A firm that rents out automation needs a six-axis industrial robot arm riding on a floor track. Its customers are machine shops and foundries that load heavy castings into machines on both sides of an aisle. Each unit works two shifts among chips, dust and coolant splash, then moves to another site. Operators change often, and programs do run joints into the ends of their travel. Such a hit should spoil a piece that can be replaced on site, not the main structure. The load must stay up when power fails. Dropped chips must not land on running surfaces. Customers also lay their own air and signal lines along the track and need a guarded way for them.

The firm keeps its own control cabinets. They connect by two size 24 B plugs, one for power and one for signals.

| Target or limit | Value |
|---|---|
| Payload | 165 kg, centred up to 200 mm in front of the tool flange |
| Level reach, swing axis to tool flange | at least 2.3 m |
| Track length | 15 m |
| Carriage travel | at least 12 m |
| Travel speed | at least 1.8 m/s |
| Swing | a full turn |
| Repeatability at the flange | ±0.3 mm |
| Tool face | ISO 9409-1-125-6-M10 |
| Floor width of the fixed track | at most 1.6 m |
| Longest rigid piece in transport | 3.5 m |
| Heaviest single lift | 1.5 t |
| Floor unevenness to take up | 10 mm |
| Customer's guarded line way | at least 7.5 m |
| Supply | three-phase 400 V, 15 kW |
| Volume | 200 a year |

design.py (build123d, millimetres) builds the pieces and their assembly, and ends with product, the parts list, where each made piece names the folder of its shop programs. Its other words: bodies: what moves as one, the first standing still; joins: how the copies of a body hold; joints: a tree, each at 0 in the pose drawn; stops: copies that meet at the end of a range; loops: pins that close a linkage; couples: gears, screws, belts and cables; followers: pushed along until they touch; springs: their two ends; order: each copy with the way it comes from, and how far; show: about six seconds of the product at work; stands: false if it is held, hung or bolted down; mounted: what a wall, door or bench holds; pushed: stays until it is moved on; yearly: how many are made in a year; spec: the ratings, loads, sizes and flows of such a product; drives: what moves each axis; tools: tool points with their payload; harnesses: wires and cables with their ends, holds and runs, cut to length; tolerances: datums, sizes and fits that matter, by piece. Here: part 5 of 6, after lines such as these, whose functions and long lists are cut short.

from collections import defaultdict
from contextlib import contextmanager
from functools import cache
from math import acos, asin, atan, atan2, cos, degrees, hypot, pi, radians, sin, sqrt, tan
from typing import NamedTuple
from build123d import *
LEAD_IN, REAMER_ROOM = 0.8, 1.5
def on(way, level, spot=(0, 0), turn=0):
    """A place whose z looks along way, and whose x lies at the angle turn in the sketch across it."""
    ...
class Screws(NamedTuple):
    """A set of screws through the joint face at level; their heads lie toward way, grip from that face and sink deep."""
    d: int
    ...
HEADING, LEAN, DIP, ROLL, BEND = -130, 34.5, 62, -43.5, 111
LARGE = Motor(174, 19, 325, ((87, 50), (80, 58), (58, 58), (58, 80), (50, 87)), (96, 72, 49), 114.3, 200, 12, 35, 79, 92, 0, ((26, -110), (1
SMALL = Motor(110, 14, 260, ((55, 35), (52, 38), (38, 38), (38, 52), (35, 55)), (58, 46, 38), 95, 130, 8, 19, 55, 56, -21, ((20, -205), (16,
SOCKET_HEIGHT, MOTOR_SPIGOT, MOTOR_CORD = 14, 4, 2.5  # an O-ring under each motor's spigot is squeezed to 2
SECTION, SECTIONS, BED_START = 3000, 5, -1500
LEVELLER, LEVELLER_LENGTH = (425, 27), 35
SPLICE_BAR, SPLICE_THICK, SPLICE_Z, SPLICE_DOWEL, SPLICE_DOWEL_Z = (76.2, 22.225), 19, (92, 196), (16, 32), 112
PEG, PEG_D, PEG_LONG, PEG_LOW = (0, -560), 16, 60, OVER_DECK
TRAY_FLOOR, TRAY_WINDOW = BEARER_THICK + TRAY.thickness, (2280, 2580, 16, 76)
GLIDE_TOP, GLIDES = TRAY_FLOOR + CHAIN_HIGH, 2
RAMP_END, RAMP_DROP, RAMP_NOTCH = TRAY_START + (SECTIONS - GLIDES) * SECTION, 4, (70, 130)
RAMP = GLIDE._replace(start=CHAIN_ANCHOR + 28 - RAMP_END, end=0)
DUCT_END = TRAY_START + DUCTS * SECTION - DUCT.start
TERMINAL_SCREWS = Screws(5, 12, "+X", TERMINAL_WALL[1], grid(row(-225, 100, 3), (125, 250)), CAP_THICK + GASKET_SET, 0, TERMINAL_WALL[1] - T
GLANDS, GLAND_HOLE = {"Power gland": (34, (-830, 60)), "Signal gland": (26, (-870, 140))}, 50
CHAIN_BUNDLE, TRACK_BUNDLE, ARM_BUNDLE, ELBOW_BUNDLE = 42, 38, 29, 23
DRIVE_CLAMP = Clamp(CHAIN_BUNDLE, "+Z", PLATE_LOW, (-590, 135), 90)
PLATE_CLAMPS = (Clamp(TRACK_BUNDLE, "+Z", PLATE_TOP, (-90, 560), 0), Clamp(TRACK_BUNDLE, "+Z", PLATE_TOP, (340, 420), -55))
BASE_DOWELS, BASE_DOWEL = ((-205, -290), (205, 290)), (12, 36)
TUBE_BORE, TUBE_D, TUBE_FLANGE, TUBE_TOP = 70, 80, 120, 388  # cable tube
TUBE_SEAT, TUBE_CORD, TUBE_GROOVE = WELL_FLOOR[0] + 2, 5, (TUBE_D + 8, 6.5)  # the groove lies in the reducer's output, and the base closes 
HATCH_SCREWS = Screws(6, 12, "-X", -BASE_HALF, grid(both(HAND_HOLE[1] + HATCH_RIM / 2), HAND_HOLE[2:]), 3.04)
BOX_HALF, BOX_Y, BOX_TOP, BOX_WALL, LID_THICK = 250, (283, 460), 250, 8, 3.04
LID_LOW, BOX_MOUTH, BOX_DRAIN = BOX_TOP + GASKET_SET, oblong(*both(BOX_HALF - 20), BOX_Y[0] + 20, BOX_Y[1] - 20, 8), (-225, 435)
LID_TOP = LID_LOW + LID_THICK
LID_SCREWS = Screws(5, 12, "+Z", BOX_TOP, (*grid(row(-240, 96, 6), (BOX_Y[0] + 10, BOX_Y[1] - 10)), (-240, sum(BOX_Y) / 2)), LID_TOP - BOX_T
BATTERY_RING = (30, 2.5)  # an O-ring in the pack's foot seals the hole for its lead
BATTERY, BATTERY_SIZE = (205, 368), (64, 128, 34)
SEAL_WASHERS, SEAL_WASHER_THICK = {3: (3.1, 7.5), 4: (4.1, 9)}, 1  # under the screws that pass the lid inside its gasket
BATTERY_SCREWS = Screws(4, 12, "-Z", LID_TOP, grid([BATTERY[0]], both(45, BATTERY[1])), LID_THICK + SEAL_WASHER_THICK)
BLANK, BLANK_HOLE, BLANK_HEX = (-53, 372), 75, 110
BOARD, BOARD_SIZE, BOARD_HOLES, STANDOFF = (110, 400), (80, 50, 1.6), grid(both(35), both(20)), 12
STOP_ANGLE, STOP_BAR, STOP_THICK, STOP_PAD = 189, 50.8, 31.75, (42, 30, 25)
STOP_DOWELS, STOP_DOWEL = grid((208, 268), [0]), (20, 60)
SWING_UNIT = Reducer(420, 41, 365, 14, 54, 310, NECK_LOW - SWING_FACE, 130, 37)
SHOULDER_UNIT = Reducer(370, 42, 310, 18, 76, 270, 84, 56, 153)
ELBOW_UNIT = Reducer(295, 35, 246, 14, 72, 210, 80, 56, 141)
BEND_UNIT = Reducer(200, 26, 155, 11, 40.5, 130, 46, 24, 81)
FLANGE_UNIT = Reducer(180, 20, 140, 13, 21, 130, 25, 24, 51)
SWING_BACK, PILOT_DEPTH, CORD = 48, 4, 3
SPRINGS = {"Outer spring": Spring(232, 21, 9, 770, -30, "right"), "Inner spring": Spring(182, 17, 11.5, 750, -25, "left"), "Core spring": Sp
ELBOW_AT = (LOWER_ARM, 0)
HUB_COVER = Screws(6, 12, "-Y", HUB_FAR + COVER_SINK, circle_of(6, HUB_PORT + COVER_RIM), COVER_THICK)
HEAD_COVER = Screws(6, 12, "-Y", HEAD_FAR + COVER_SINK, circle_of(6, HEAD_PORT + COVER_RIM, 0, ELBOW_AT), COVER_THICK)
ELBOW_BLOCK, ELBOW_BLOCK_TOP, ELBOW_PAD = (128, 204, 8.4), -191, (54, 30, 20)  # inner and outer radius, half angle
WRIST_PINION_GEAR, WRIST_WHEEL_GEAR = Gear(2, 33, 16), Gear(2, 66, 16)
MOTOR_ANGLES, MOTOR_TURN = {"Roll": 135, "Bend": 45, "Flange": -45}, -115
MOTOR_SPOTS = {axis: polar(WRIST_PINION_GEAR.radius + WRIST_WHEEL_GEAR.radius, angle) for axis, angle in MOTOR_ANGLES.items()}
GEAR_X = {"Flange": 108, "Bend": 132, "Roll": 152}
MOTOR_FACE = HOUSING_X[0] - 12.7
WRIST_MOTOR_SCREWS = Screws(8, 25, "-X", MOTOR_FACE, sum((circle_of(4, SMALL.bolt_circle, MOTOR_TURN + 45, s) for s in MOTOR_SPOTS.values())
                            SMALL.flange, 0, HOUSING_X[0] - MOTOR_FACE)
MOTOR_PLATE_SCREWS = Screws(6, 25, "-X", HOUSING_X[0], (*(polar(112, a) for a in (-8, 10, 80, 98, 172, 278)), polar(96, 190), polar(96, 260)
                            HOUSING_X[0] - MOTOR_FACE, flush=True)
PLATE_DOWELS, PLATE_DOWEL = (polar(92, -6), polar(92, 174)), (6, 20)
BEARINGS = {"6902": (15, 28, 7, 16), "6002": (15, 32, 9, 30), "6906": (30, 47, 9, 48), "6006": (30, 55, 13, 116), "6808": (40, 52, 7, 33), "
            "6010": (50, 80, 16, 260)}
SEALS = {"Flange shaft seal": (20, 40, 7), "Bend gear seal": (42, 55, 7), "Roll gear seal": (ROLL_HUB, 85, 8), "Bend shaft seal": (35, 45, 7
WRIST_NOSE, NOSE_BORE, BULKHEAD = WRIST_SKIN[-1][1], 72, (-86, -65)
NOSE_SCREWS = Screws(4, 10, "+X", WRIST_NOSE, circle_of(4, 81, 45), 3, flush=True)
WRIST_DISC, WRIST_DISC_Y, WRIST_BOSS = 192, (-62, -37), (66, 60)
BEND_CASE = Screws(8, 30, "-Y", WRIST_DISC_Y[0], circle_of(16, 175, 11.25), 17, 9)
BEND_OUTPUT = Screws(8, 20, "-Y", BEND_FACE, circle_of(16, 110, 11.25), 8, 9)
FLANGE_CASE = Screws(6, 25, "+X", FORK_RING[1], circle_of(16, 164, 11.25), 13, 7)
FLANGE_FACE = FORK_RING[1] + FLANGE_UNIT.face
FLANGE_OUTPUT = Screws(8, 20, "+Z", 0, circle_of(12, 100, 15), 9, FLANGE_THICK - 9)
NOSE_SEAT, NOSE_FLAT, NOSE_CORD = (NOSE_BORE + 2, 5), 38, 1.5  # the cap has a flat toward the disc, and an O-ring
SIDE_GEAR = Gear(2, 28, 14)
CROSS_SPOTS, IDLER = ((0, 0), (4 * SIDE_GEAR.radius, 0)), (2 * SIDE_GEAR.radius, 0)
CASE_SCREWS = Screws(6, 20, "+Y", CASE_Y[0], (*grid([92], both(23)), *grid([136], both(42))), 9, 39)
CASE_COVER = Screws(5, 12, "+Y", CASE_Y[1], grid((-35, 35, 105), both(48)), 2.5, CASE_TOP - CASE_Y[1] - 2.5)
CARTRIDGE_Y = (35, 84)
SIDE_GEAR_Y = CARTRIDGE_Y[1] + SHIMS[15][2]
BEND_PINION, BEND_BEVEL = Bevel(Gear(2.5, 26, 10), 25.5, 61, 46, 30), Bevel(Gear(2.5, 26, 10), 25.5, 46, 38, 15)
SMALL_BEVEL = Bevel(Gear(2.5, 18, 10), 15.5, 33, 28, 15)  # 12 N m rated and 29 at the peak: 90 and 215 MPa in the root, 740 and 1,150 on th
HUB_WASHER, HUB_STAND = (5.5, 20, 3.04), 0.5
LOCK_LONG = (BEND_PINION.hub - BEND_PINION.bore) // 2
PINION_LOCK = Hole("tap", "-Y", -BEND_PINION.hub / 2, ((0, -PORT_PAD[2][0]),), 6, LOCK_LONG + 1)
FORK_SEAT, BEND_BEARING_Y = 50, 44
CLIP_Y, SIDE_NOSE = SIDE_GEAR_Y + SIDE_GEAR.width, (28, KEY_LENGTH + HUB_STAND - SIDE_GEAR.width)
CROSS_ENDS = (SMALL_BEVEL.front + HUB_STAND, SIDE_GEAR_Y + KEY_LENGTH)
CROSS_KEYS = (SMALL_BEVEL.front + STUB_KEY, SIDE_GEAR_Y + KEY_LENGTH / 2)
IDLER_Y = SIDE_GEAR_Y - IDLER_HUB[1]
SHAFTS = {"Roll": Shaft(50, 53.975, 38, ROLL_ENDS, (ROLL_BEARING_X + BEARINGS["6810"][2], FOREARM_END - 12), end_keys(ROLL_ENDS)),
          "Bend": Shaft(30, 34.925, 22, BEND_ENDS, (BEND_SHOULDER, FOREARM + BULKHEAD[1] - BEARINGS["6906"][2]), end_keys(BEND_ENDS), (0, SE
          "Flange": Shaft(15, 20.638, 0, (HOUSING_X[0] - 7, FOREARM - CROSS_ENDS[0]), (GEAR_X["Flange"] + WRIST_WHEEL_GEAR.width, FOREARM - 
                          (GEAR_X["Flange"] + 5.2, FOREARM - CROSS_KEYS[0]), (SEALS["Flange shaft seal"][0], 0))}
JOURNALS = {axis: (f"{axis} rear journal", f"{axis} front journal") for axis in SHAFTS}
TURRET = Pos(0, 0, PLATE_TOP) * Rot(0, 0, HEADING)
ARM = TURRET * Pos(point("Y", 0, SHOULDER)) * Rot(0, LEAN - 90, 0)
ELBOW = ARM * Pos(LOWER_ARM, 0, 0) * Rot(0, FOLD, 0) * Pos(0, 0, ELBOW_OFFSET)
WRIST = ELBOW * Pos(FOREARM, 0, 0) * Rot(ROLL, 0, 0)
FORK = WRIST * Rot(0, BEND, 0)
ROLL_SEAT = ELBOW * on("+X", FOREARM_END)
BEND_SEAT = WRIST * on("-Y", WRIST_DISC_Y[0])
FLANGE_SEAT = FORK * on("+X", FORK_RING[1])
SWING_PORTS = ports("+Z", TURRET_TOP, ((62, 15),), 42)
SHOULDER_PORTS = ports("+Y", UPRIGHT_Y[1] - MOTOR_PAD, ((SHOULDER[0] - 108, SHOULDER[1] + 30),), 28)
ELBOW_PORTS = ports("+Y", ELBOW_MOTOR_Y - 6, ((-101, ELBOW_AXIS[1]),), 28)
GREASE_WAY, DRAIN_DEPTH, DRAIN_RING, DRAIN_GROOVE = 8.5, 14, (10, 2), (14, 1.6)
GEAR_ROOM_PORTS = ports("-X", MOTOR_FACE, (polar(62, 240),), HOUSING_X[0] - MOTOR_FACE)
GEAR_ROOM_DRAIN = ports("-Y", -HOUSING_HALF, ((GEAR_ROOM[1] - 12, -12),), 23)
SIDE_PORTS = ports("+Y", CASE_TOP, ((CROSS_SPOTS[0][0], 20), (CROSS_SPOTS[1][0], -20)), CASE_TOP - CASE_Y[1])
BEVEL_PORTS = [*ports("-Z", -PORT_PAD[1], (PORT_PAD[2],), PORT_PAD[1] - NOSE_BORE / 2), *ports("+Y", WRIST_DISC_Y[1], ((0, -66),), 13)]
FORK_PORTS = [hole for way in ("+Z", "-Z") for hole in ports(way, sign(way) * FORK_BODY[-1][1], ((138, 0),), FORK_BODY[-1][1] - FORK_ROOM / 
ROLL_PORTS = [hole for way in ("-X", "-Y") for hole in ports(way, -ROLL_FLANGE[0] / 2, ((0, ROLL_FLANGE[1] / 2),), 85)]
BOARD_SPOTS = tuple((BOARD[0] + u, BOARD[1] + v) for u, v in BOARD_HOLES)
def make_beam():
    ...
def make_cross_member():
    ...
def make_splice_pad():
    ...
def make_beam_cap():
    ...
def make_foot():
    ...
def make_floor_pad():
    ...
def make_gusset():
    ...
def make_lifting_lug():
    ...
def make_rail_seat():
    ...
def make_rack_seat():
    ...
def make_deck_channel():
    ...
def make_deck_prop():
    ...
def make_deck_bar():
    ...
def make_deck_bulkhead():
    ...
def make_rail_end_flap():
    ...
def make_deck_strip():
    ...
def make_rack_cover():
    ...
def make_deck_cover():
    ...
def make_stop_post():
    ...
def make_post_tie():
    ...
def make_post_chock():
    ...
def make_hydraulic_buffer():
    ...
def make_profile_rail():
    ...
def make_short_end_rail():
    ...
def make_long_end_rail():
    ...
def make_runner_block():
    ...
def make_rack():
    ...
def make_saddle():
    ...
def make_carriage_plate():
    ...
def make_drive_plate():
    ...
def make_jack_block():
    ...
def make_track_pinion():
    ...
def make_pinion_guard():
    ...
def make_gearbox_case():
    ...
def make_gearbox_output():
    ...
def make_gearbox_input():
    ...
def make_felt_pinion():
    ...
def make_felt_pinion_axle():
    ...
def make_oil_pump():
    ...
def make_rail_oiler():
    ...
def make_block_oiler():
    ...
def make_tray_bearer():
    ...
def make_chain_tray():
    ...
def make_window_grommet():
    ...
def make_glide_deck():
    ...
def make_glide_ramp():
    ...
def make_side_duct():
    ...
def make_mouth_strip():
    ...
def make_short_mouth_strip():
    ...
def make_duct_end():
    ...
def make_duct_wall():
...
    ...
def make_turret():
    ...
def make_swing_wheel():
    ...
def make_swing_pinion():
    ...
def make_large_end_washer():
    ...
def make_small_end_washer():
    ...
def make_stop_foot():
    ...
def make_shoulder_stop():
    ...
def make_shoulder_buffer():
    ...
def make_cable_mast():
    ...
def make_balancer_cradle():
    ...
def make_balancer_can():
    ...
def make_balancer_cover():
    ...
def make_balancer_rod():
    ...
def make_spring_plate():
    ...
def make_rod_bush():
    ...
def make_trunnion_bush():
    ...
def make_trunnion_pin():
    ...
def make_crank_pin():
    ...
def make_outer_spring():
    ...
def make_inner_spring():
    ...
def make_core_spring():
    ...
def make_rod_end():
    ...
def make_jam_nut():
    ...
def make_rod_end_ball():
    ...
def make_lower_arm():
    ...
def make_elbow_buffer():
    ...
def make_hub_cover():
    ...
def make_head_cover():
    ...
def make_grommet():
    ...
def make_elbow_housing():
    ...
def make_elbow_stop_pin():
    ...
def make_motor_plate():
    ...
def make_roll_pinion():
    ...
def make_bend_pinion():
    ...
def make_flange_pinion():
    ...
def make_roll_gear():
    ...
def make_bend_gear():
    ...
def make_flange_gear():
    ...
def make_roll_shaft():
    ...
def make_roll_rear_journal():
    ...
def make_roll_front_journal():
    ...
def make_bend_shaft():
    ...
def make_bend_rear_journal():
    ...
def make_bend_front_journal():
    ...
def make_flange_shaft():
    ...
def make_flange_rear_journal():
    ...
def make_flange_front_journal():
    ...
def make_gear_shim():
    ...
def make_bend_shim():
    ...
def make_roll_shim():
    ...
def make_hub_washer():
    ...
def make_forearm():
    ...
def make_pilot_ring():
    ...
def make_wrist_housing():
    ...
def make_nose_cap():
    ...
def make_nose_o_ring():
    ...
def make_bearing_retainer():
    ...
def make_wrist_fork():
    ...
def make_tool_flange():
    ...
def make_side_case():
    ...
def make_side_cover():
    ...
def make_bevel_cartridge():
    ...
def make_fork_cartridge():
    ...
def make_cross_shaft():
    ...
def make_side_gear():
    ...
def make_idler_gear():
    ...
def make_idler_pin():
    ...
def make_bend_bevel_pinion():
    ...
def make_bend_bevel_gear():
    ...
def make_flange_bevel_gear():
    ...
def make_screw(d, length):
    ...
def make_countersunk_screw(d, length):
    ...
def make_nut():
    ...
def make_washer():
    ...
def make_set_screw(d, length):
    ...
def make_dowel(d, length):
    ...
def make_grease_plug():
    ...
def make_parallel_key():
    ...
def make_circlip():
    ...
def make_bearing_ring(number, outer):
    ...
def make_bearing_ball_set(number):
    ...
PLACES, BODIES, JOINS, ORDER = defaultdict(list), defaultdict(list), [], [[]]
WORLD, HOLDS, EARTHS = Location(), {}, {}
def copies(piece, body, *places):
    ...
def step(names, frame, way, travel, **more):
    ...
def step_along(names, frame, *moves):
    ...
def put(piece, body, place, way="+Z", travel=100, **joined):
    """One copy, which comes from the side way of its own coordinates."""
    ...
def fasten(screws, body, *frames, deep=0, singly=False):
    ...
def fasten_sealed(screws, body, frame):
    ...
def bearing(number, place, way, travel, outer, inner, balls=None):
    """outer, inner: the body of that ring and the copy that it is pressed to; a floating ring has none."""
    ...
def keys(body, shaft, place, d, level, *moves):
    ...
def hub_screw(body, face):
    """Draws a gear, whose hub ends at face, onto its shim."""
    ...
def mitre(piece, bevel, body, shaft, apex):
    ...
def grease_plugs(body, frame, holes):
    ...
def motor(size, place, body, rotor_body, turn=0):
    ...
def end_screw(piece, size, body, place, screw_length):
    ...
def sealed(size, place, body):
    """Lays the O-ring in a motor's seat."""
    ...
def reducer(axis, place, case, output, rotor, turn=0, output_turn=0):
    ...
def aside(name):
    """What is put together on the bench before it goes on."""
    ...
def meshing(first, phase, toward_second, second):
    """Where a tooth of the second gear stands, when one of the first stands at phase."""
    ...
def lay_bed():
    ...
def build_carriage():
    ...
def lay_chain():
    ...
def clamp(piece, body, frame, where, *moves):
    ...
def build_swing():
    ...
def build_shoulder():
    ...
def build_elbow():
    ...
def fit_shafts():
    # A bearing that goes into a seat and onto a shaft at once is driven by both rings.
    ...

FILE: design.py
def fit_wrist_motors():
    put("Motor plate", "forearm", ELBOW, "-X", 12)
    fasten(MOTOR_PLATE_SCREWS, "forearm", ELBOW)
    for k, (axis, spot) in enumerate(MOTOR_SPOTS.items()):
        body, phase = f"{axis.lower()} rotor", meshing(WRIST_WHEEL_GEAR, SHAFT_PHASE[axis], MOTOR_ANGLES[axis], WRIST_PINION_GEAR)
        seat = sealed("Small", ELBOW * on("+X", MOTOR_FACE, spot, MOTOR_TURN), "forearm")
        with aside(f"{axis.lower()} motor") as drive:
            motor("Small", seat, "forearm", body, phase - MOTOR_TURN)
            place = ELBOW * on("+X", GEAR_X[axis], spot, phase)
            put(f"{axis} pinion", body, place)
            end_screw(f"{axis} pinion", "Small", body, place, 40 if axis == "Roll" else 20)
        step_along(drive, ELBOW, ("-X", GEAR_X[axis] - MOTOR_FACE + 5), ("+Z", 5), ("-X", 100))
        fasten(WRIST_MOTOR_SCREWS._replace(spots=WRIST_MOTOR_SCREWS.spots[4 * k:4 * k + 4]), "forearm", ELBOW)


SHAFT_PHASE = {"Roll": 0, "Bend": ROLL + 180, "Flange": ROLL}


def build_wrist():
    half_tooth = 180 / SMALL_BEVEL.gear.teeth
    with aside("bend reducer") as unit:
        turn = 180 + 180 / BEND_BEVEL.gear.teeth
        *_, stub = reducer("Bend", BEND_SEAT, "wrist", "fork", "bend input", turn, -BEND)
        mitre("Bend bevel gear", BEND_BEVEL, "bend input", stub, WRIST * on("-Y", 0, turn=turn))
    step(unit, WRIST, "-Y", 80)
    fasten(BEND_CASE, "wrist", WRIST)
    step_along(copies("Wrist fork", "fork", FORK), FORK, ("-Y", 21), ("+X", 260))
    fasten(BEND_OUTPUT, "fork", FORK)
    first = 180 + half_tooth + BEND
    idler = meshing(SIDE_GEAR, first, 0, SIDE_GEAR)
    second = meshing(SIDE_GEAR, idler, 0, SIDE_GEAR)
    # The bend joint's seal rides in on its cartridge, and is pushed home by a split ring that is then drawn out of the gap under the side case.
    with aside("side gearing") as gearing:
        case = put("Side case", "fork", FORK)
        cartridges = [put(piece, "fork", FORK * on("+Y", 0, spot), way, press=[case]) for piece, spot, way in zip(("Bevel cartridge", "Fork cartridge"), CROSS_SPOTS, ("+Z", "-Z"))]
        put("Bend joint seal", "wrist", WRIST * on("+Y", WRIST_BOSS[1] - LEAD_IN - SEALS["Bend joint seal"][2]), "-Z", 40, press=["Wrist housing-1"])
        bearing("6808", WRIST * on("+Y", BEND_BEARING_Y), "-Z", 30, ("wrist",), ("fork", cartridges[0]))
        for body, spot, phase, cartridge in zip(("first cross shaft", "second cross shaft"), CROSS_SPOTS, (first, second), cartridges):
            place = FORK * on("+Y", 0, spot, phase)
            shaft = put("Cross shaft", body, place)
            for level, way in ((CARTRIDGE_Y[0], "-Z"), (CARTRIDGE_Y[1] - BEARINGS["6902"][2], "+Z")):
                bearing("6902", place * Pos(0, 0, level), way, 40, ("fork", cartridge), (body, shaft))
            mitre("Flange bevel gear", SMALL_BEVEL, body, shaft, place)
            put("Gear shim", body, place * Pos(0, 0, CARTRIDGE_Y[1]), "+Z", 25)
            keys(body, shaft, place, 15, CROSS_KEYS[1], ("+Z", 50))
        pin = put("Idler pin", "fork", FORK * on("+Y", 0, IDLER), press=[case])
    step(gearing, FORK, "+Y", 100)
    fasten(CASE_SCREWS, "fork", FORK)
    with aside("nose cap") as cap:
        for piece in ("Nose cap", "Nose O-ring"):
            put(piece, "wrist", WRIST * on("+X", WRIST_NOSE), "-Z", 10)
    step(cap, WRIST, "+X", 20)
    fasten(NOSE_SCREWS, "wrist", WRIST)
    for body, spot, phase in zip(("first cross shaft", "second cross shaft"), CROSS_SPOTS, (first, second)):
        put("Side gear", body, FORK * on("+Y", SIDE_GEAR_Y, spot, phase), "+Z", 40)
        hub_screw(body, FORK * on("+Y", CROSS_ENDS[1] + HUB_STAND, spot))
    with aside("idler") as wheel:
        gear = put("Idler gear", "idler", FORK * on("+Y", SIDE_GEAR_Y, IDLER, idler))
        bearing("6902", FORK * on("+Y", IDLER_Y, IDLER), "-Z", 20, ("idler", gear), ("fork", pin))
        put("Gear shim", "fork", FORK * on("+Y", IDLER_Y + BEARINGS["6902"][2], IDLER), "+Z", 20)
        bearing("6902", FORK * on("-Y", CLIP_Y, IDLER), "-Z", 20, ("idler", gear), ("fork", pin))
    step(wheel, FORK, "+Y", 40)
    put("Circlip", "fork", FORK * on("+Y", CLIP_Y, IDLER), "+Z", 20, snap=[pin])
    put("Side cover", "fork", FORK, "+Y", 20)
    fasten(CASE_COVER, "fork", FORK)
    with aside("flange reducer") as unit:
        *_, stub = reducer("Flange", FLANGE_SEAT, "fork", "tool flange", "flange input", second + half_tooth)
        mitre("Flange bevel gear", SMALL_BEVEL, "flange input", stub, FORK * on("+X", CROSS_SPOTS[1][0], turn=second + half_tooth))
    step(unit, FORK, "+X", 80)
    fasten(FLANGE_CASE, "fork", FORK)
    put("Tool flange", "tool flange", FORK * on("+X", FLANGE_FACE), "+Z", 20)
    fasten(FLANGE_OUTPUT, "tool flange", FORK * on("+X", FLANGE_FACE))


def close_covers():
    floor = Pos(0, 0, TRAY_FLOOR)
    put("Glide ramp", "bed", Pos(0, RAMP_END, 0) * floor * Rot(degrees(atan(RAMP_DROP / -RAMP.start)), 0, 0) * floor.inverse(), "+Z", 120, rests=[f"Chain tray-{SECTIONS - GLIDES}"])
    for piece in ("Hatch gasket", "Duct hatch"):
        step_along(copies(piece, "bed", Pos(0, DUCT_END, 0)), WORLD, ("+X", 14), ("+Z", 200))
    fasten(TERMINAL_SCREWS, "bed", Pos(0, DUCT_END, 0))
    HOLDS["drive"] = clamp("Drive cable clamp", "carriage", WORLD, DRIVE_CLAMP)
    for name, where in zip(("rear", "side"), PLATE_CLAMPS):
        HOLDS[name] = clamp("Track cable clamp", "carriage", WORLD, where)
    for room in (("turret", TURRET, SWING_PORTS + SHOULDER_PORTS), ("forearm", ELBOW, ELBOW_PORTS + GEAR_ROOM_PORTS + GEAR_ROOM_DRAIN), ("forearm", ROLL_SEAT, ROLL_PORTS),
                 ("wrist", WRIST, BEVEL_PORTS), ("fork", FORK, SIDE_PORTS + FORK_PORTS)):
        grease_plugs(*room)
    put("Base hatch", "carriage", TURRET, "-X", 30)
    fasten(HATCH_SCREWS, "carriage", TURRET)
    hub = ARM * on("-Y", HUB_COVER.level)
    put("Hub cover", "lower arm", hub, "+Z", 60)  # cover and grommet are threaded on the harness before it is laid
    put("Grommet", "lower arm", hub, "+Z", 30)
    fasten(HUB_COVER, "lower arm", ARM)
    put("Head cover", "lower arm", ARM * on("-Y", HEAD_COVER.level, ELBOW_AT), "+Z", 60)
    fasten(HEAD_COVER, "lower arm", ARM)
    put("Lid gasket", "carriage", TURRET, "+Z", 30)
    with aside("box lid") as lid:
        sheet = put("Box lid", "carriage", TURRET)
        put("Blanking plug", "carriage", TURRET * on("+Z", LID_TOP, BLANK), press=[sheet])
        put("Battery O-ring", "carriage", TURRET * on("+Z", LID_TOP, BATTERY), "+Z", 10)
        put("Battery pack", "carriage", TURRET)
        fasten_sealed(BATTERY_SCREWS, "carriage", TURRET)
        step(copies("Standoff", "carriage", *(TURRET * on("-Z", LID_LOW, spot) for spot in BOARD_SPOTS)), WORLD, "-Z", 20)
        fasten_sealed(Screws(3, 8, "+Z", LID_LOW, BOARD_SPOTS, LID_THICK + SEAL_WASHER_THICK), "carriage", TURRET)
        put("Battery board", "carriage", TURRET * on("-Z", LID_LOW - STANDOFF, BOARD), "+Z", 20)
        fasten(Screws(3, 8, "-Z", LID_LOW - STANDOFF, BOARD_SPOTS, BOARD_SIZE[2]), "carriage", TURRET)
    step(lid, WORLD, "+Z", 45)
    fasten(LID_SCREWS, "carriage", TURRET, singly=True)


for stage in (lay_bed, build_carriage, lay_chain, build_swing, build_shoulder, build_elbow, fit_shafts, fit_wrist_motors, build_wrist, close_covers):
    stage()


def placed(piece, shape):
    return [place * shape for place in PLACES[piece]]


if __name__ == "__main__":
    assembly = Compound(children=[
        *placed("Beam", make_beam()),  # Beam
        *placed("Cross member", make_cross_member()),  # Cross member
        *placed("Splice pad", make_splice_pad()),  # Splice pad
        *placed("Splice dowel", make_dowel(*SPLICE_DOWEL)),  # Splice dowel
        *placed("Rack seat", make_rack_seat()),  # Rack seat
        *placed("Rail seat", make_rail_seat()),  # Rail seat
        *placed("Deck channel", make_deck_channel()),  # Deck channel
        *placed("Foot", make_foot()),  # Foot
        *placed("Gusset", make_gusset()),  # Gusset
        *placed("Lifting lug", make_lifting_lug()),  # Lifting lug
        *placed("Deck prop", make_deck_prop()),  # Deck prop
        *placed("Deck bar", make_deck_bar()),  # Deck bar
        *placed("Deck bulkhead", make_deck_bulkhead()),  # Deck bulkhead
        *placed("Beam cap", make_beam_cap()),  # Beam cap
        *placed("Post chock", make_post_chock()),  # Post chock
        *placed("Post tie", make_post_tie()),  # Post tie
        *placed("Floor pad", make_floor_pad()),  # Floor pad
        *placed("Levelling screw", make_set_screw(20, LEVELLER_LENGTH)),  # Levelling screw
        *placed("Nut", make_nut()),  # Nut
        *placed("Rail end flap", make_rail_end_flap()),  # Rail end flap
        *placed("Rack cover", make_rack_cover()),  # Rack cover
        *placed("Rack", make_rack()),  # Rack
        *placed("Runner block", make_runner_block()),  # Runner block
        *placed("Profile rail", make_profile_rail()),  # Profile rail
        *placed("Short end rail", make_short_end_rail()),  # Short end rail
        *placed("Long end rail", make_long_end_rail()),  # Long end rail
        *placed("Saddle", make_saddle()),  # Saddle
        *placed("Rail oiler", make_rail_oiler()),  # Rail oiler
        *placed("Block oiler", make_block_oiler()),  # Block oiler
        *placed("Stop post", make_stop_post()),  # Stop post
        *placed("Deck cover", make_deck_cover()),  # Deck cover
        *placed("Deck strip", make_deck_strip()),  # Deck strip
        *placed("Hydraulic buffer", make_hydraulic_buffer()),  # Hydraulic buffer
        *placed("Carriage plate", make_carriage_plate()),  # Carriage plate
        *placed("Zero peg", make_dowel(PEG_D, PEG_LONG)),  # Zero peg
        *placed("Base dowel", make_dowel(*BASE_DOWEL)),  # Base dowel
        *placed("Drive plate", make_drive_plate()),  # Drive plate
        *placed("Jack block", make_jack_block()),  # Jack block
        *placed("Washer", make_washer()),  # Washer
        *placed("Gearbox case", make_gearbox_case()),  # Gearbox case
        *placed("Gearbox output", make_gearbox_output()),  # Gearbox output
        *placed("Gearbox input", make_gearbox_input()),  # Gearbox input
        *placed("Track pinion", make_track_pinion()),  # Track pinion
        *placed("Felt pinion axle", make_felt_pinion_axle()),  # Felt pinion axle
        *placed("Felt pinion", make_felt_pinion()),  # Felt pinion
        *placed("Pinion guard", make_pinion_guard()),  # Pinion guard
        *placed("Track servo motor", make_large_servo_motor()),  # Track servo motor
        *placed("Track motor rotor", make_large_motor_rotor()),  # Track motor rotor
        *placed("Oil pump", make_oil_pump()),  # Oil pump
        *placed("Chain tray", make_chain_tray()),  # Chain tray
        *placed("Tray bearer", make_tray_bearer()),  # Tray bearer
        *placed("Switch cam", make_switch_cam()),  # Switch cam
        *placed("Side duct", make_side_duct()),  # Side duct
        *placed("Mouth strip", make_mouth_strip()),  # Mouth strip
        *placed("Short mouth strip", make_short_mouth_strip()),  # Short mouth strip
        *placed("Duct end", make_duct_end()),  # Duct end
        *placed("Chain anchor", make_chain_anchor()),  # Chain anchor
        *placed("Socket panel", make_socket_panel()),  # Socket panel
        *placed("Duct wall", make_duct_wall()),  # Duct wall
        *placed("Duct bulkhead", make_duct_bulkhead()),  # Duct bulkhead
        *placed("Duct hatch", make_duct_hatch()),  # Duct hatch
        *placed("Hatch gasket", make_hatch_gasket()),  # Hatch gasket
        *placed("Power gland", cable_gland("Power gland")),  # Power gland
        *placed("Signal gland", cable_gland("Signal gland")),  # Signal gland
        *placed("Glide deck", make_glide_deck()),  # Glide deck
        *placed("Glide ramp", make_glide_ramp()),  # Glide ramp
        *placed("Panel socket", make_panel_socket()),  # Panel socket
        *placed("Signal socket", make_panel_socket()),  # Signal socket
        *placed("Window grommet", make_window_grommet()),  # Window grommet
        *placed("Chain lower run", make_chain_lower_run()),  # Chain lower run
        *placed("Chain upper run", make_chain_upper_run()),  # Chain upper run
        *placed("Chain bracket", make_chain_bracket()),  # Chain bracket
        *placed("Bracket cheek", make_bracket_cheek()),  # Bracket cheek
        *placed("Chain hood", make_chain_hood()),  # Chain hood
        *placed("Bracket hanger", make_bracket_hanger()),  # Bracket hanger
        *placed("Overtravel switch", make_overtravel_switch()),  # Overtravel switch
        *placed("Turret", make_turret()),  # Turret
        *placed("Shaft seal", make_shaft_seal()),  # Shaft seal
        *placed("Swing reducer case", make_swing_reducer_case()),  # Swing reducer case
        *placed("Swing reducer output", make_swing_reducer_output()),  # Swing reducer output
        *placed("Swing reducer input", make_swing_reducer_input()),  # Swing reducer input
        *placed("Swing O-ring", o_ring(SWING_UNIT)),  # Swing O-ring
        *placed("Swing wheel", make_swing_wheel()),  # Swing wheel
        *placed("Tube O-ring", make_tube_o_ring()),  # Tube O-ring
        *placed("Drain O-ring", make_drain_o_ring()),  # Drain O-ring
        *placed("Base", make_base()),  # Base
        *placed("Crush tube", make_crush_tube()),  # Crush tube
        *placed("Swing buffer", make_swing_buffer()),  # Swing buffer
        *placed("Swing dog", make_swing_dog()),  # Swing dog
        *placed("Dog pin", make_dog_pin()),  # Dog pin
        *placed("Base hatch", make_base_hatch()),  # Base hatch
        *placed("Cable tube", make_cable_tube()),  # Cable tube
        *placed("Tube liner", make_tube_liner()),  # Tube liner
        *placed("Connector box", make_connector_box()),  # Connector box
        *placed("Swing cable clamp", make_swing_cable_clamp()),  # Swing cable clamp
        *placed("Balancer cradle", make_balancer_cradle()),  # Balancer cradle
        *placed("Cable mast", make_cable_mast()),  # Cable mast
        *placed("Arm cable clamp", make_arm_cable_clamp()),  # Arm cable clamp
        *placed("Conduit holder", make_conduit_holder()),  # Conduit holder
        *placed("Large motor O-ring", motor_o_ring(LARGE)),  # Large motor O-ring
        *placed("Large servo motor", make_large_servo_motor()),  # Large servo motor
        *placed("Large motor rotor", make_large_motor_rotor()),  # Large motor rotor
        *placed("Swing pinion", make_swing_pinion()),  # Swing pinion
        *placed("Large end washer", make_large_end_washer()),  # Large end washer
        *placed("Bearing 6010 outer ring", make_bearing_ring("6010", outer=True)),  # Bearing 6010 outer ring
        *placed("Bearing 6010 inner ring", make_bearing_ring("6010", outer=False)),  # Bearing 6010 inner ring
        *placed("Shoulder reducer case", make_shoulder_reducer_case()),  # Shoulder reducer case
        *placed("Shoulder reducer output", make_shoulder_reducer_output()),  # Shoulder reducer output
        *placed("Shoulder reducer input", make_shoulder_reducer_input()),  # Shoulder reducer input
        *placed("Shoulder O-ring", o_ring(SHOULDER_UNIT)),  # Shoulder O-ring
        *placed("Stop foot", make_stop_foot()),  # Stop foot
        *placed("Stop dowel", make_dowel(*STOP_DOWEL)),  # Stop dowel
        *placed("Shoulder stop", make_shoulder_stop()),  # Shoulder stop
        *placed("Shoulder buffer", make_shoulder_buffer()),  # Shoulder buffer
        *placed("Lower arm", make_lower_arm()),  # Lower arm
        *placed("Elbow buffer", make_elbow_buffer()),  # Elbow buffer
        *placed("Balancer can", make_balancer_can()),  # Balancer can
        *placed("Rod bush", make_rod_bush()),  # Rod bush
        *placed("Trunnion bush", make_trunnion_bush()),  # Trunnion bush
        *placed("Outer spring", make_outer_spring()),  # Outer spring
        *placed("Inner spring", make_inner_spring()),  # Inner spring
        *placed("Core spring", make_core_spring()),  # Core spring
        *placed("Balancer rod", make_balancer_rod()),  # Balancer rod
        *placed("Spring plate", make_spring_plate()),  # Spring plate
        *placed("Rod end", make_rod_end()),  # Rod end
        *placed("Rod end ball", make_rod_end_ball()),  # Rod end ball
        *placed("Jam nut", make_jam_nut()),  # Jam nut
        *placed("Balancer cover", make_balancer_cover()),  # Balancer cover
        *placed("Trunnion pin", make_trunnion_pin()),  # Trunnion pin
        *placed("Crank pin", make_crank_pin()),  # Crank pin
        *placed("Elbow housing", make_elbow_housing()),  # Elbow housing
        *placed("Elbow stop pin", make_elbow_stop_pin()),  # Elbow stop pin
        *placed("Plate dowel", make_dowel(*PLATE_DOWEL)),  # Plate dowel
        *placed("Elbow reducer case", make_elbow_reducer_case()),  # Elbow reducer case
        *placed("Elbow reducer output", make_elbow_reducer_output()),  # Elbow reducer output
        *placed("Elbow reducer input", make_elbow_reducer_input()),  # Elbow reducer input
        *placed("Elbow O-ring", o_ring(ELBOW_UNIT)),  # Elbow O-ring
        *placed("Pilot ring", make_pilot_ring()),  # Pilot ring
        *placed("Forearm", make_forearm()),  # Forearm
        *placed("Roll reducer case", make_roll_reducer_case()),  # Roll reducer case
        *placed("Roll reducer output", make_roll_reducer_output()),  # Roll reducer output
        *placed("Roll reducer input", make_roll_reducer_input()),  # Roll reducer input
        *placed("Wrist housing", make_wrist_housing()),  # Wrist housing
        *placed("Bearing 6906 outer ring", make_bearing_ring("6906", outer=True)),  # Bearing 6906 outer ring
        *placed("Bearing 6906 inner ring", make_bearing_ring("6906", outer=False)),  # Bearing 6906 inner ring
        *placed("Roll shaft", make_roll_shaft()),  # Roll shaft
        *placed("Roll rear journal", make_roll_rear_journal()),  # Roll rear journal
        *placed("Roll front journal", make_roll_front_journal()),  # Roll front journal
        *placed("Bearing 6810 outer ring", make_bearing_ring("6810", outer=True)),  # Bearing 6810 outer ring
        *placed("Bearing 6810 inner ring", make_bearing_ring("6810", outer=False)),  # Bearing 6810 inner ring
        *placed("Parallel key", make_parallel_key()),  # Parallel key
        *placed("Roll gear", make_roll_gear()),  # Roll gear
        *placed("Bend shaft", make_bend_shaft()),  # Bend shaft
        *placed("Bend rear journal", make_bend_rear_journal()),  # Bend rear journal
        *placed("Bend front journal", make_bend_front_journal()),  # Bend front journal
        *placed("Bearing 6006 outer ring", make_bearing_ring("6006", outer=True)),  # Bearing 6006 outer ring
        *placed("Bearing 6006 inner ring", make_bearing_ring("6006", outer=False)),  # Bearing 6006 inner ring
        *placed("Bend gear", make_bend_gear()),  # Bend gear
        *placed("Flange shaft", make_flange_shaft()),  # Flange shaft
        *placed("Flange rear journal", make_flange_rear_journal()),  # Flange rear journal
        *placed("Flange front journal", make_flange_front_journal()),  # Flange front journal
        *placed("Flange gear", make_flange_gear()),  # Flange gear
        *placed("Roll shim", make_roll_shim()),  # Roll shim
        *placed("Bend shim", make_bend_shim()),  # Bend shim
        *placed("Gear shim", make_gear_shim()),  # Gear shim
        *placed("Flange shaft seal", lip_seal(*SEALS["Flange shaft seal"])),  # Flange shaft seal
        *placed("Bend gear seal", lip_seal(*SEALS["Bend gear seal"])),  # Bend gear seal
        *placed("Roll gear seal", lip_seal(*SEALS["Roll gear seal"])),  # Roll gear seal
        *placed("Bend shaft seal", lip_seal(*SEALS["Bend shaft seal"])),  # Bend shaft seal
        *placed("Bend joint seal", lip_seal(*SEALS["Bend joint seal"])),  # Bend joint seal
        *placed("Hub washer", make_hub_washer()),  # Hub washer
        *placed("Bearing 6902 outer ring", make_bearing_ring("6902", outer=True)),  # Bearing 6902 outer ring
        *placed("Bearing 6902 inner ring", make_bearing_ring("6902", outer=False)),  # Bearing 6902 inner ring
        *placed("Motor plate", make_motor_plate()),  # Motor plate
        *placed("Small motor O-ring", motor_o_ring(SMALL)),  # Small motor O-ring
        *placed("Small servo motor", make_small_servo_motor()),  # Small servo motor
        *placed("Small motor rotor", make_small_motor_rotor()),  # Small motor rotor
        *placed("Small motor ball set", make_small_motor_ball_set()),  # Small motor ball set
        *placed("Roll pinion", make_roll_pinion()),  # Roll pinion
        *placed("Bend pinion", make_bend_pinion()),  # Bend pinion
        *placed("Flange pinion", make_flange_pinion()),  # Flange pinion
        *placed("Small end washer", make_small_end_washer()),  # Small end washer
        *placed("Bend bevel pinion", make_bend_bevel_pinion()),  # Bend bevel pinion
        *placed("Set screw", make_set_screw(PINION_LOCK.d, LOCK_LONG)),  # Set screw
        *placed("Bearing 6002 outer ring", make_bearing_ring("6002", outer=True)),  # Bearing 6002 outer ring
        *placed("Bearing 6002 inner ring", make_bearing_ring("6002", outer=False)),  # Bearing 6002 inner ring
        *placed("Bearing 6002 ball set", make_bearing_ball_set("6002")),  # Bearing 6002 ball set
        *placed("Flange bevel gear", make_flange_bevel_gear()),  # Flange bevel gear
        *placed("Bend reducer case", make_bend_reducer_case()),  # Bend reducer case
        *placed("Bend reducer output", make_bend_reducer_output()),  # Bend reducer output
        *placed("Bend reducer input", make_bend_reducer_input()),  # Bend reducer input
        *placed("Bend O-ring", o_ring(BEND_UNIT)),  # Bend O-ring
        *placed("Bend bevel gear", make_bend_bevel_gear()),  # Bend bevel gear
        *placed("Nose cap", make_nose_cap()),  # Nose cap
        *placed("Nose O-ring", make_nose_o_ring()),  # Nose O-ring
        *placed("Bearing retainer", make_bearing_retainer()),  # Bearing retainer
        *placed("Bearing 6808 outer ring", make_bearing_ring("6808", outer=True)),  # Bearing 6808 outer ring
        *placed("Bearing 6808 inner ring", make_bearing_ring("6808", outer=False)),  # Bearing 6808 inner ring
        *placed("Wrist fork", make_wrist_fork()),  # Wrist fork
        *placed("Side case", make_side_case()),  # Side case
        *placed("Bevel cartridge", make_bevel_cartridge()),  # Bevel cartridge
        *placed("Fork cartridge", make_fork_cartridge()),  # Fork cartridge
        *placed("Cross shaft", make_cross_shaft()),  # Cross shaft
        *placed("Idler pin", make_idler_pin()),  # Idler pin
        *placed("Side gear", make_side_gear()),  # Side gear
        *placed("Idler gear", make_idler_gear()),  # Idler gear
        *placed("Circlip", make_circlip()),  # Circlip
        *placed("Side cover", make_side_cover()),  # Side cover
        *placed("Flange reducer case", make_flange_reducer_case()),  # Flange reducer case
        *placed("Flange reducer output", make_flange_reducer_output()),  # Flange reducer output
        *placed("Flange reducer input", make_flange_reducer_input()),  # Flange reducer input
        *placed("Flange O-ring", o_ring(FLANGE_UNIT)),  # Flange O-ring
        *placed("Tool flange", make_tool_flange()),  # Tool flange
        *placed("Track cable clamp", make_track_cable_clamp()),  # Track cable clamp
        *placed("Drive cable clamp", make_drive_cable_clamp()),  # Drive cable clamp
        *placed("Grease plug", make_grease_plug()),  # Grease plug
        *placed("Hub cover", make_hub_cover()),  # Hub cover
        *placed("Grommet", make_grommet()),  # Grommet
        *placed("Head cover", make_head_cover()),  # Head cover
        *placed("Box lid", make_box_lid()),  # Box lid
        *placed("Lid gasket", make_lid_gasket()),  # Lid gasket
        *placed("Blanking plug", make_blanking_plug()),  # Blanking plug
        *placed("Battery pack", make_battery_pack()),  # Battery pack
        *placed("Battery O-ring", make_battery_o_ring()),  # Battery O-ring
        *placed("Sealing washer M3", make_sealing_washer(3)),  # Sealing washer M3
        *placed("Sealing washer M4", make_sealing_washer(4)),  # Sealing washer M4
        *placed("Standoff", make_standoff()),  # Standoff
        *placed("Battery board", make_battery_board()),  # Battery board
        *placed("Screw M3x8", make_screw(3, 8)),  # Screw M3x8
        *placed("Countersunk screw M4x10", make_countersunk_screw(4, 10)),  # Countersunk screw M4x10
        *placed("Screw M4x10", make_screw(4, 10)),  # Screw M4x10
        *placed("Screw M4x12", make_screw(4, 12)),  # Screw M4x12
        *placed("Screw M5x8", make_screw(5, 8)),  # Screw M5x8
        *placed("Screw M5x12", make_screw(5, 12)),  # Screw M5x12
        *placed("Screw M5x25", make_screw(5, 25)),  # Screw M5x25
        *placed("Screw M6x8", make_screw(6, 8)),  # Screw M6x8
        *placed("Screw M6x10", make_screw(6, 10)),  # Screw M6x10
        *placed("Screw M6x12", make_screw(6, 12)),  # Screw M6x12
        *placed("Screw M6x16", make_screw(6, 16)),  # Screw M6x16
        *placed("Screw M6x20", make_screw(6, 20)),  # Screw M6x20
        *placed("Countersunk screw M6x25", make_countersunk_screw(6, 25)),  # Countersunk screw M6x25
        *placed("Screw M6x25", make_screw(6, 25)),  # Screw M6x25
        *placed("Screw M6x30", make_screw(6, 30)),  # Screw M6x30
        *placed("Screw M6x40", make_screw(6, 40)),  # Screw M6x40
        *placed("Screw M6x45", make_screw(6, 45)),  # Screw M6x45
        *placed("Screw M6x50", make_screw(6, 50)),  # Screw M6x50
        *placed("Screw M6x60", make_screw(6, 60)),  # Screw M6x60
        *placed("Screw M8x12", make_screw(8, 12)),  # Screw M8x12
        *placed("Screw M8x20", make_screw(8, 20)),  # Screw M8x20
        *placed("Screw M8x25", make_screw(8, 25)),  # Screw M8x25
        *placed("Countersunk screw M8x30", make_countersunk_screw(8, 30)),  # Countersunk screw M8x30
        *placed("Screw M8x30", make_screw(8, 30)),  # Screw M8x30
        *placed("Screw M8x45", make_screw(8, 45)),  # Screw M8x45
        *placed("Screw M10x35", make_screw(10, 35)),  # Screw M10x35
        *placed("Screw M10x50", make_screw(10, 50)),  # Screw M10x50
        *placed("Countersunk screw M10x55", make_countersunk_screw(10, 55)),  # Countersunk screw M10x55
        *placed("Screw M10x55", make_screw(10, 55)),  # Screw M10x55
        *placed("Screw M12x30", make_screw(12, 30)),  # Screw M12x30
        *placed("Screw M12x35", make_screw(12, 35)),  # Screw M12x35
        *placed("Screw M12x40", make_screw(12, 40)),  # Screw M12x40
        *placed("Screw M12x45", make_screw(12, 45)),  # Screw M12x45
        *placed("Screw M12x60", make_screw(12, 60)),  # Screw M12x60
        *placed("Screw M12x65", make_screw(12, 65)),  # Screw M12x65
        *placed("Countersunk screw M12x65", make_countersunk_screw(12, 65)),  # Countersunk screw M12x65
        *placed("Countersunk screw M12x70", make_countersunk_screw(12, 70)),  # Countersunk screw M12x70
        *placed("Screw M12x70", make_screw(12, 70)),  # Screw M12x70
        *placed("Screw M12x110", make_screw(12, 110)),  # Screw M12x110

        *placed("Screw M16x50", make_screw(16, 50)),  # Screw M16x50
        *placed("Screw M16x55", make_screw(16, 55)),  # Screw M16x55
        *placed("Screw M16x90", make_screw(16, 90)),  # Screw M16x90
        *placed("Screw M20x50", make_screw(20, 50)),  # Screw M20x50
        *placed("Screw M20x55", make_screw(20, 55)),  # Screw M20x55
        *placed("Screw M20x110", make_screw(20, 110)),  # Screw M20x110
    ])

# ---------------------------------------------------------------- product
ORANGE, DARK, GREY, LIGHT = "#b8750f paint", "#323232 paint", "#6e6e6e paint", "#8a8a8a paint"
STEEL, SHEET, IRON, GEAR_STEEL = "mild steel S235", "steel DC01", "ductile iron", "case-hardening steel 16MnCr5"
MADE = [
    (STEEL, GREY, ["Beam", "Cross member", "Beam cap", "Foot", "Floor pad", "Gusset", "Lifting lug", "Rail seat", "Rack seat", "Deck channel", "Deck prop", "Deck cover",
                   "Deck bulkhead", "Deck strip", "Mouth strip", "Short mouth strip", "Stop post", "Post tie", "Post chock", "Carriage plate", "Drive plate", "Tray bearer", "Duct end", "Socket panel", "Chain bracket",
                   "Bracket cheek", "Bracket hanger", "Switch cam", "Chain anchor", "Jack block", "Splice pad", "Duct wall", "Duct bulkhead", "Duct hatch"]),
    (STEEL, "#96642d paint", ["Deck bar"]),
    (STEEL, GREY, ["Pinion guard", "Chain tray", "Side duct"]),
    (SHEET, GREY, ["Glide deck", "Glide ramp"]),
    (SHEET, LIGHT, ["Chain hood"]),
    (STEEL, DARK, ["Box lid", "Base hatch", "Crush tube"]),
    ("structural steel S355", DARK, ["Swing dog"]),
    ("structural steel S355", "blackened steel", ["Elbow stop pin"]),
    ("acetal (POM)", "black plastic", ["Tube liner"]),
    ("rubber NBR", "black rubber", ["Lid gasket", "Hatch gasket", "Rail end flap"]),
    (STEEL, ORANGE, ["Cable mast", "Shoulder stop", "Stop foot", "Hub cover", "Head cover", "Motor plate"]),
    ("cast iron", DARK, ["Base", "Connector box"]),
    (IRON, GREY, ["Saddle"]),
    (IRON, LIGHT, ["Wrist fork"]),
    (IRON, ORANGE, ["Turret", "Balancer cradle", "Balancer can", "Lower arm", "Elbow housing", "Forearm", "Wrist housing"]),
    ("aluminium 6061-T6", ORANGE, ["Balancer cover", "Nose cap"]),
    ("aluminium 6061-T6", LIGHT, ["Side case", "Side cover", "Rack cover"]),
    ("steel C45", "blackened steel", ["Cable tube", "Spring plate", "Pilot ring", "Bevel cartridge", "Fork cartridge", "Idler pin", "Tool flange"]),
    ("steel C45", "steel", ["Gear shim", "Bend shim", "Roll shim"]),
    (STEEL, "blackened steel", ["Large end washer", "Small end washer", "Hub washer"]),
    (SHEET, "blackened steel", ["Bearing retainer"]),
    ("alloy steel 42CrMo4", "steel", ["Trunnion pin", "Crank pin", "Dog pin", "Cross shaft"]),
    ("structural steel S355", "steel", [piece for axis in SHAFTS for piece in (f"{axis} shaft", *JOURNALS[axis])]),
    (GEAR_STEEL, "steel", ["Swing wheel", "Swing pinion", "Roll pinion", "Bend pinion", "Flange pinion", "Roll gear", "Bend gear", "Flange gear",
                           "Side gear", "Idler gear"]),
    ("hardened shaft steel", "steel", ["Balancer rod"]),
    ("spring steel", "blackened steel", list(SPRINGS)),
    ("FR4", "green plastic", ["Battery board"]),
]
PIECES = {name: {"folder": name.lower().replace(" ", "_"), "material": material, "finish": finish} for material, finish, names in MADE for name in names}


def buy(title, material, finish, **parts):
    for name, grams in parts.items():
        PIECES[name.replace("_", " ")] = {"bought": title, "material": material, "finish": finish, "grams": grams}


buy("AC servo motor 5.5 kW 400 V, 35 N m rated at 18 A, 100 N m peak, 3000 rpm at most, with 24 V brake 50 N m and absolute encoder", "steel", "#1c1c1c paint",
    Large_servo_motor=22000, Large_motor_rotor=9000)
buy("AC servo motor 5.5 kW 400 V, 35 N m rated at 18 A, 100 N m peak, 3000 rpm at most, with 24 V brake 50 N m and absolute encoder, grey", "steel", GREY,
    Track_servo_motor=22000, Track_motor_rotor=9000)
buy("AC servo motor 2.5 kW 400 V, 8 N m rated at 7 A, 24 N m peak, 5000 rpm at most, with 24 V brake 10 N m and absolute encoder", "steel", "#383838 paint",
    Small_servo_motor=6900, Small_motor_rotor=2500, Small_motor_ball_set=50)
buy("planetary gearbox 16:1, flange output, 600 N m", "steel", GREY, Gearbox_case=16000, Gearbox_output=7000, Gearbox_input=1500)
buy("hollow cycloidal reducer 37:1, 4900 N m, with main bearings and seal", "steel", "steel", Swing_reducer_case=32000, Swing_reducer_output=38000, Swing_reducer_input=5000)
buy("cycloidal reducer 153:1, 4500 N m, with main bearings and seal", "steel", ORANGE, Shoulder_reducer_case=23000, Shoulder_reducer_output=41000, Shoulder_reducer_input=2500)
buy("cycloidal reducer 141:1, 3700 N m, with main bearings and seal", "steel", ORANGE, Elbow_reducer_case=15000, Elbow_reducer_output=24000, Elbow_reducer_input=2000)
buy("hollow cycloidal reducer 81:1, 1000 N m, with main bearings, input and output seals and grease ports", "steel", ORANGE, Roll_reducer_case=10000, Roll_reducer_output=7000, Roll_reducer_input=1000)
buy("cycloidal reducer 81:1, 1000 N m, with main bearings and seal", "steel", ORANGE, Bend_reducer_case=4600, Bend_reducer_output=5500, Bend_reducer_input=220)
buy("cycloidal reducer 51:1, 500 N m, with main bearings and seal", "steel", LIGHT, Flange_reducer_case=2100, Flange_reducer_output=3700, Flange_reducer_input=160)
buy("profile rail and carriage 45, long block, 3000 long, 94.5 kN", "bearing steel", "ground steel", Profile_rail=31000, Short_end_rail=7200, Long_end_rail=23800, Runner_block=2750)
buy("helical rack module 4, 39 x 39 x 1000, hardened and ground", "steel", "ground steel", Rack=10400)
buy("helical flange pinion module 4, 57 teeth, 39 wide, case-hardened, flanks ground to grade 5, run-out 0.02, for ISO 9409-1-80", "steel", "ground steel", Track_pinion=13200)
buy("felt lubricating pinion module 4, 18 teeth, on its axle", "steel", "steel", Felt_pinion_axle=380)
buy("felt lubricating pinion module 4, 18 teeth, on its axle", "felt", "felt", Felt_pinion=90)
buy("oil pump 24 V 10 W with 2 l reservoir", "aluminium", GREY, Oil_pump=2800)
buy("spring-fed grease cartridge 40 ml for a size 45 runner block, on a side feed bracket", "steel", GREY, Rail_oiler=420)
buy("spring-fed grease cartridge 40 ml for a size 45 runner block, on an end feed bracket", "steel", GREY, Block_oiler=380)
buy("hydraulic buffer 50 x 320, stroke 100, 3 kJ, 37 kN, stud M20", "steel", "blackened steel", Hydraulic_buffer=3000)
buy("plug-in rubber buffer 38 x 6, for a 28 bore", "rubber", "black rubber", Swing_buffer=16)
for axis, size in (("Shoulder", STOP_PAD), ("Elbow", ELBOW_PAD)):
    buy("fabric-reinforced rubber buffer pad {} x {} x {}".format(*size), "rubber", "black rubber", **{f"{axis} buffer": size[0] * size[1] * size[2] // 800})
buy("energy chain 234 x 58, pitch 67, radius 100, with end brackets and strain relief", "PA6-GF30", "#5e5e5e plastic", Chain_lower_run=24400, Chain_upper_run=2800)
buy("inductive overtravel switch M12x1, 24 V, with lock nut and lead", "brass", "nickel", Overtravel_switch=35)
buy("heavy-duty modular panel socket, size 24 B, 500 V, 16 contacts of 40 A and 20 of 16 A, with screen clamps", "aluminium", "grey paint", Panel_socket=340)
buy("heavy-duty panel socket, size 24 B, 64 contacts, 250 V 10 A, with screen clamps", "aluminium", "grey paint", Signal_socket=280)
for piece, bore in (("Drive", CHAIN_BUNDLE), ("Track", TRACK_BUNDLE), ("Swing", ARM_BUNDLE), ("Arm", ELBOW_BUNDLE)):
    buy(f"split cable clamp DIN 3015, {bore} mm", "PP", "black plastic", **{f"{piece} cable clamp": 45})
buy("split holder for corrugated conduit of bore 29, with a strain-relief insert", "PA6", "black plastic", Conduit_holder=50)
buy("encoder backup battery pack 6 V 8 Ah, four C cells in a case", "ABS", "#323232 plastic", Battery_pack=340)
buy("push-in blanking plug 75 for the dress pack's port", "rubber", "#323232 plastic", Blanking_plug=150)
buy("bonded sealing washer M3, steel with an NBR lip", "steel", "zinc steel", Sealing_washer_M3=0.2)
buy("bonded sealing washer M4, steel with an NBR lip", "steel", "zinc steel", Sealing_washer_M4=0.3)
buy("hexagon standoff M3x12", "brass", "nickel", Standoff=2)
buy("rotary shaft seal 80 x 100 x 10, type A, nbr", "rubber", "black rubber", Shaft_seal=62)
for piece, (bore, d, wide) in SEALS.items():
    buy(f"rotary shaft seal {bore} x {d} x {wide}, type A, FKM", "rubber FKM", "black rubber", **{piece: round((d * d - bore * bore) * wide / 600)})
buy("rubber edge grommet for a 300 x 60 window", "rubber", "black rubber", Window_grommet=25)
buy("rubber grommet 60 for a 70 hole", "rubber", "black rubber", Grommet=25)
for piece, cables in zip(GLANDS, (6, 7)):
    buy(f"split sealing cable gland for a {GLAND_HOLE} hole, with an insert for {cables} cables, IP65", "rubber", "black rubber", **{piece: 40})
buy("case-hardened mitre bevel gear module 2.5, 26 teeth, bore 30", "steel", "steel", Bend_bevel_pinion=330)
buy("case-hardened mitre bevel gear module 2.5, 26 teeth, bore 15", "steel", "steel", Bend_bevel_gear=260)
buy("case-hardened mitre bevel gear module 2.5, 18 teeth, bore 15", "steel", "steel", Flange_bevel_gear=100)
buy("shaft circlip DIN 471 15 x 1, groove 14.3 x 1.1", "spring steel", "blackened steel", Circlip=0.7)
PIECES["Circlip"]["flexible"] = True
buy("rod end ISO 12240-4 series K, bore 30, male M30 x 2 right-hand, 88 kN", "steel", "zinc steel", Rod_end=792, Rod_end_ball=278)
buy("thin hexagon nut ISO 8675 M30 x 2", "steel", "zinc steel", Jam_nut=120)
buy("wrapped composite bush 30 x 34 x 20", "mild steel strip with sintered bronze and PTFE lining", "tin-plated steel", Trunnion_bush=30)
buy("wrapped composite bush 50 x 55 x 40", "mild steel strip with sintered bronze and PTFE lining", "tin-plated steel", Rod_bush=124)
buy("taper screw plug DIN906 M10x1, steel, hexagon socket 5", STEEL, "blackened steel", Grease_plug=3.9)
buy("parallel key DIN6885 B 5 x 5 x 16, steel C45", "steel C45", "bright steel", Parallel_key=3.1)
for axis, unit in (("Swing", SWING_UNIT), ("Shoulder", SHOULDER_UNIT), ("Elbow", ELBOW_UNIT), ("Bend", BEND_UNIT), ("Flange", FLANGE_UNIT)):
    buy(f"O-ring {unit.pilot - 2 * CORD} x {CORD}, NBR", "rubber NBR", "black rubber", **{f"{axis} O-ring": unit.pilot // 35})
for piece, bore, cord, grams in (("Large motor", 109, MOTOR_CORD, 2), ("Small motor", 90, MOTOR_CORD, 2), ("Tube", TUBE_D - 1, TUBE_CORD, 6), ("Nose", 71, NOSE_CORD, 0.5),
                                 ("Drain", *DRAIN_RING, 0.15), ("Battery", *BATTERY_RING, 0.6)):
    buy(f"O-ring {bore} x {cord}, NBR", "rubber NBR", "black rubber", **{f"{piece} O-ring": grams})
for number, (bore, d, wide, grams) in BEARINGS.items():
    buy(f"ball bearing {number} 2RS, {bore} x {d} x {wide}", "bearing steel", "ground steel", **{f"Bearing {number} outer ring": 0.6 * grams, f"Bearing {number} inner ring": 0.4 * grams})
PIECES["Bearing 6002 ball set"] = PIECES["Bearing 6002 inner ring"] | {"grams": 1}
PIECES |= {name: {"bought": "ISO4762 " + name.split()[1]} for name in PLACES if name.startswith("Screw")}
PIECES |= {name: {"bought": "ISO10642 " + name.split()[2]} for name in PLACES if name.startswith("Countersunk")}
PIECES |= {"Nut": {"bought": "ISO4032 M12"}, "Washer": {"bought": "ISO7089 M12"},
           "Levelling screw": {"bought": f"ISO4026 M20x{LEVELLER_LENGTH}"}, "Zero peg": {"bought": f"ISO2338 {PEG_D}x{PEG_LONG}"},
           "Base dowel": {"bought": "ISO2338 {}x{}".format(*BASE_DOWEL)}, "Plate dowel": {"bought": "ISO2338 {}x{}".format(*PLATE_DOWEL)},
           "Stop dowel": {"bought": "ISO2338 {}x{}".format(*STOP_DOWEL)}, "Splice dowel": {"bought": "ISO2338 {}x{}".format(*SPLICE_DOWEL)},
           "Set screw": {"bought": f"ISO4026 M{PINION_LOCK.d}x{LOCK_LONG}"}}
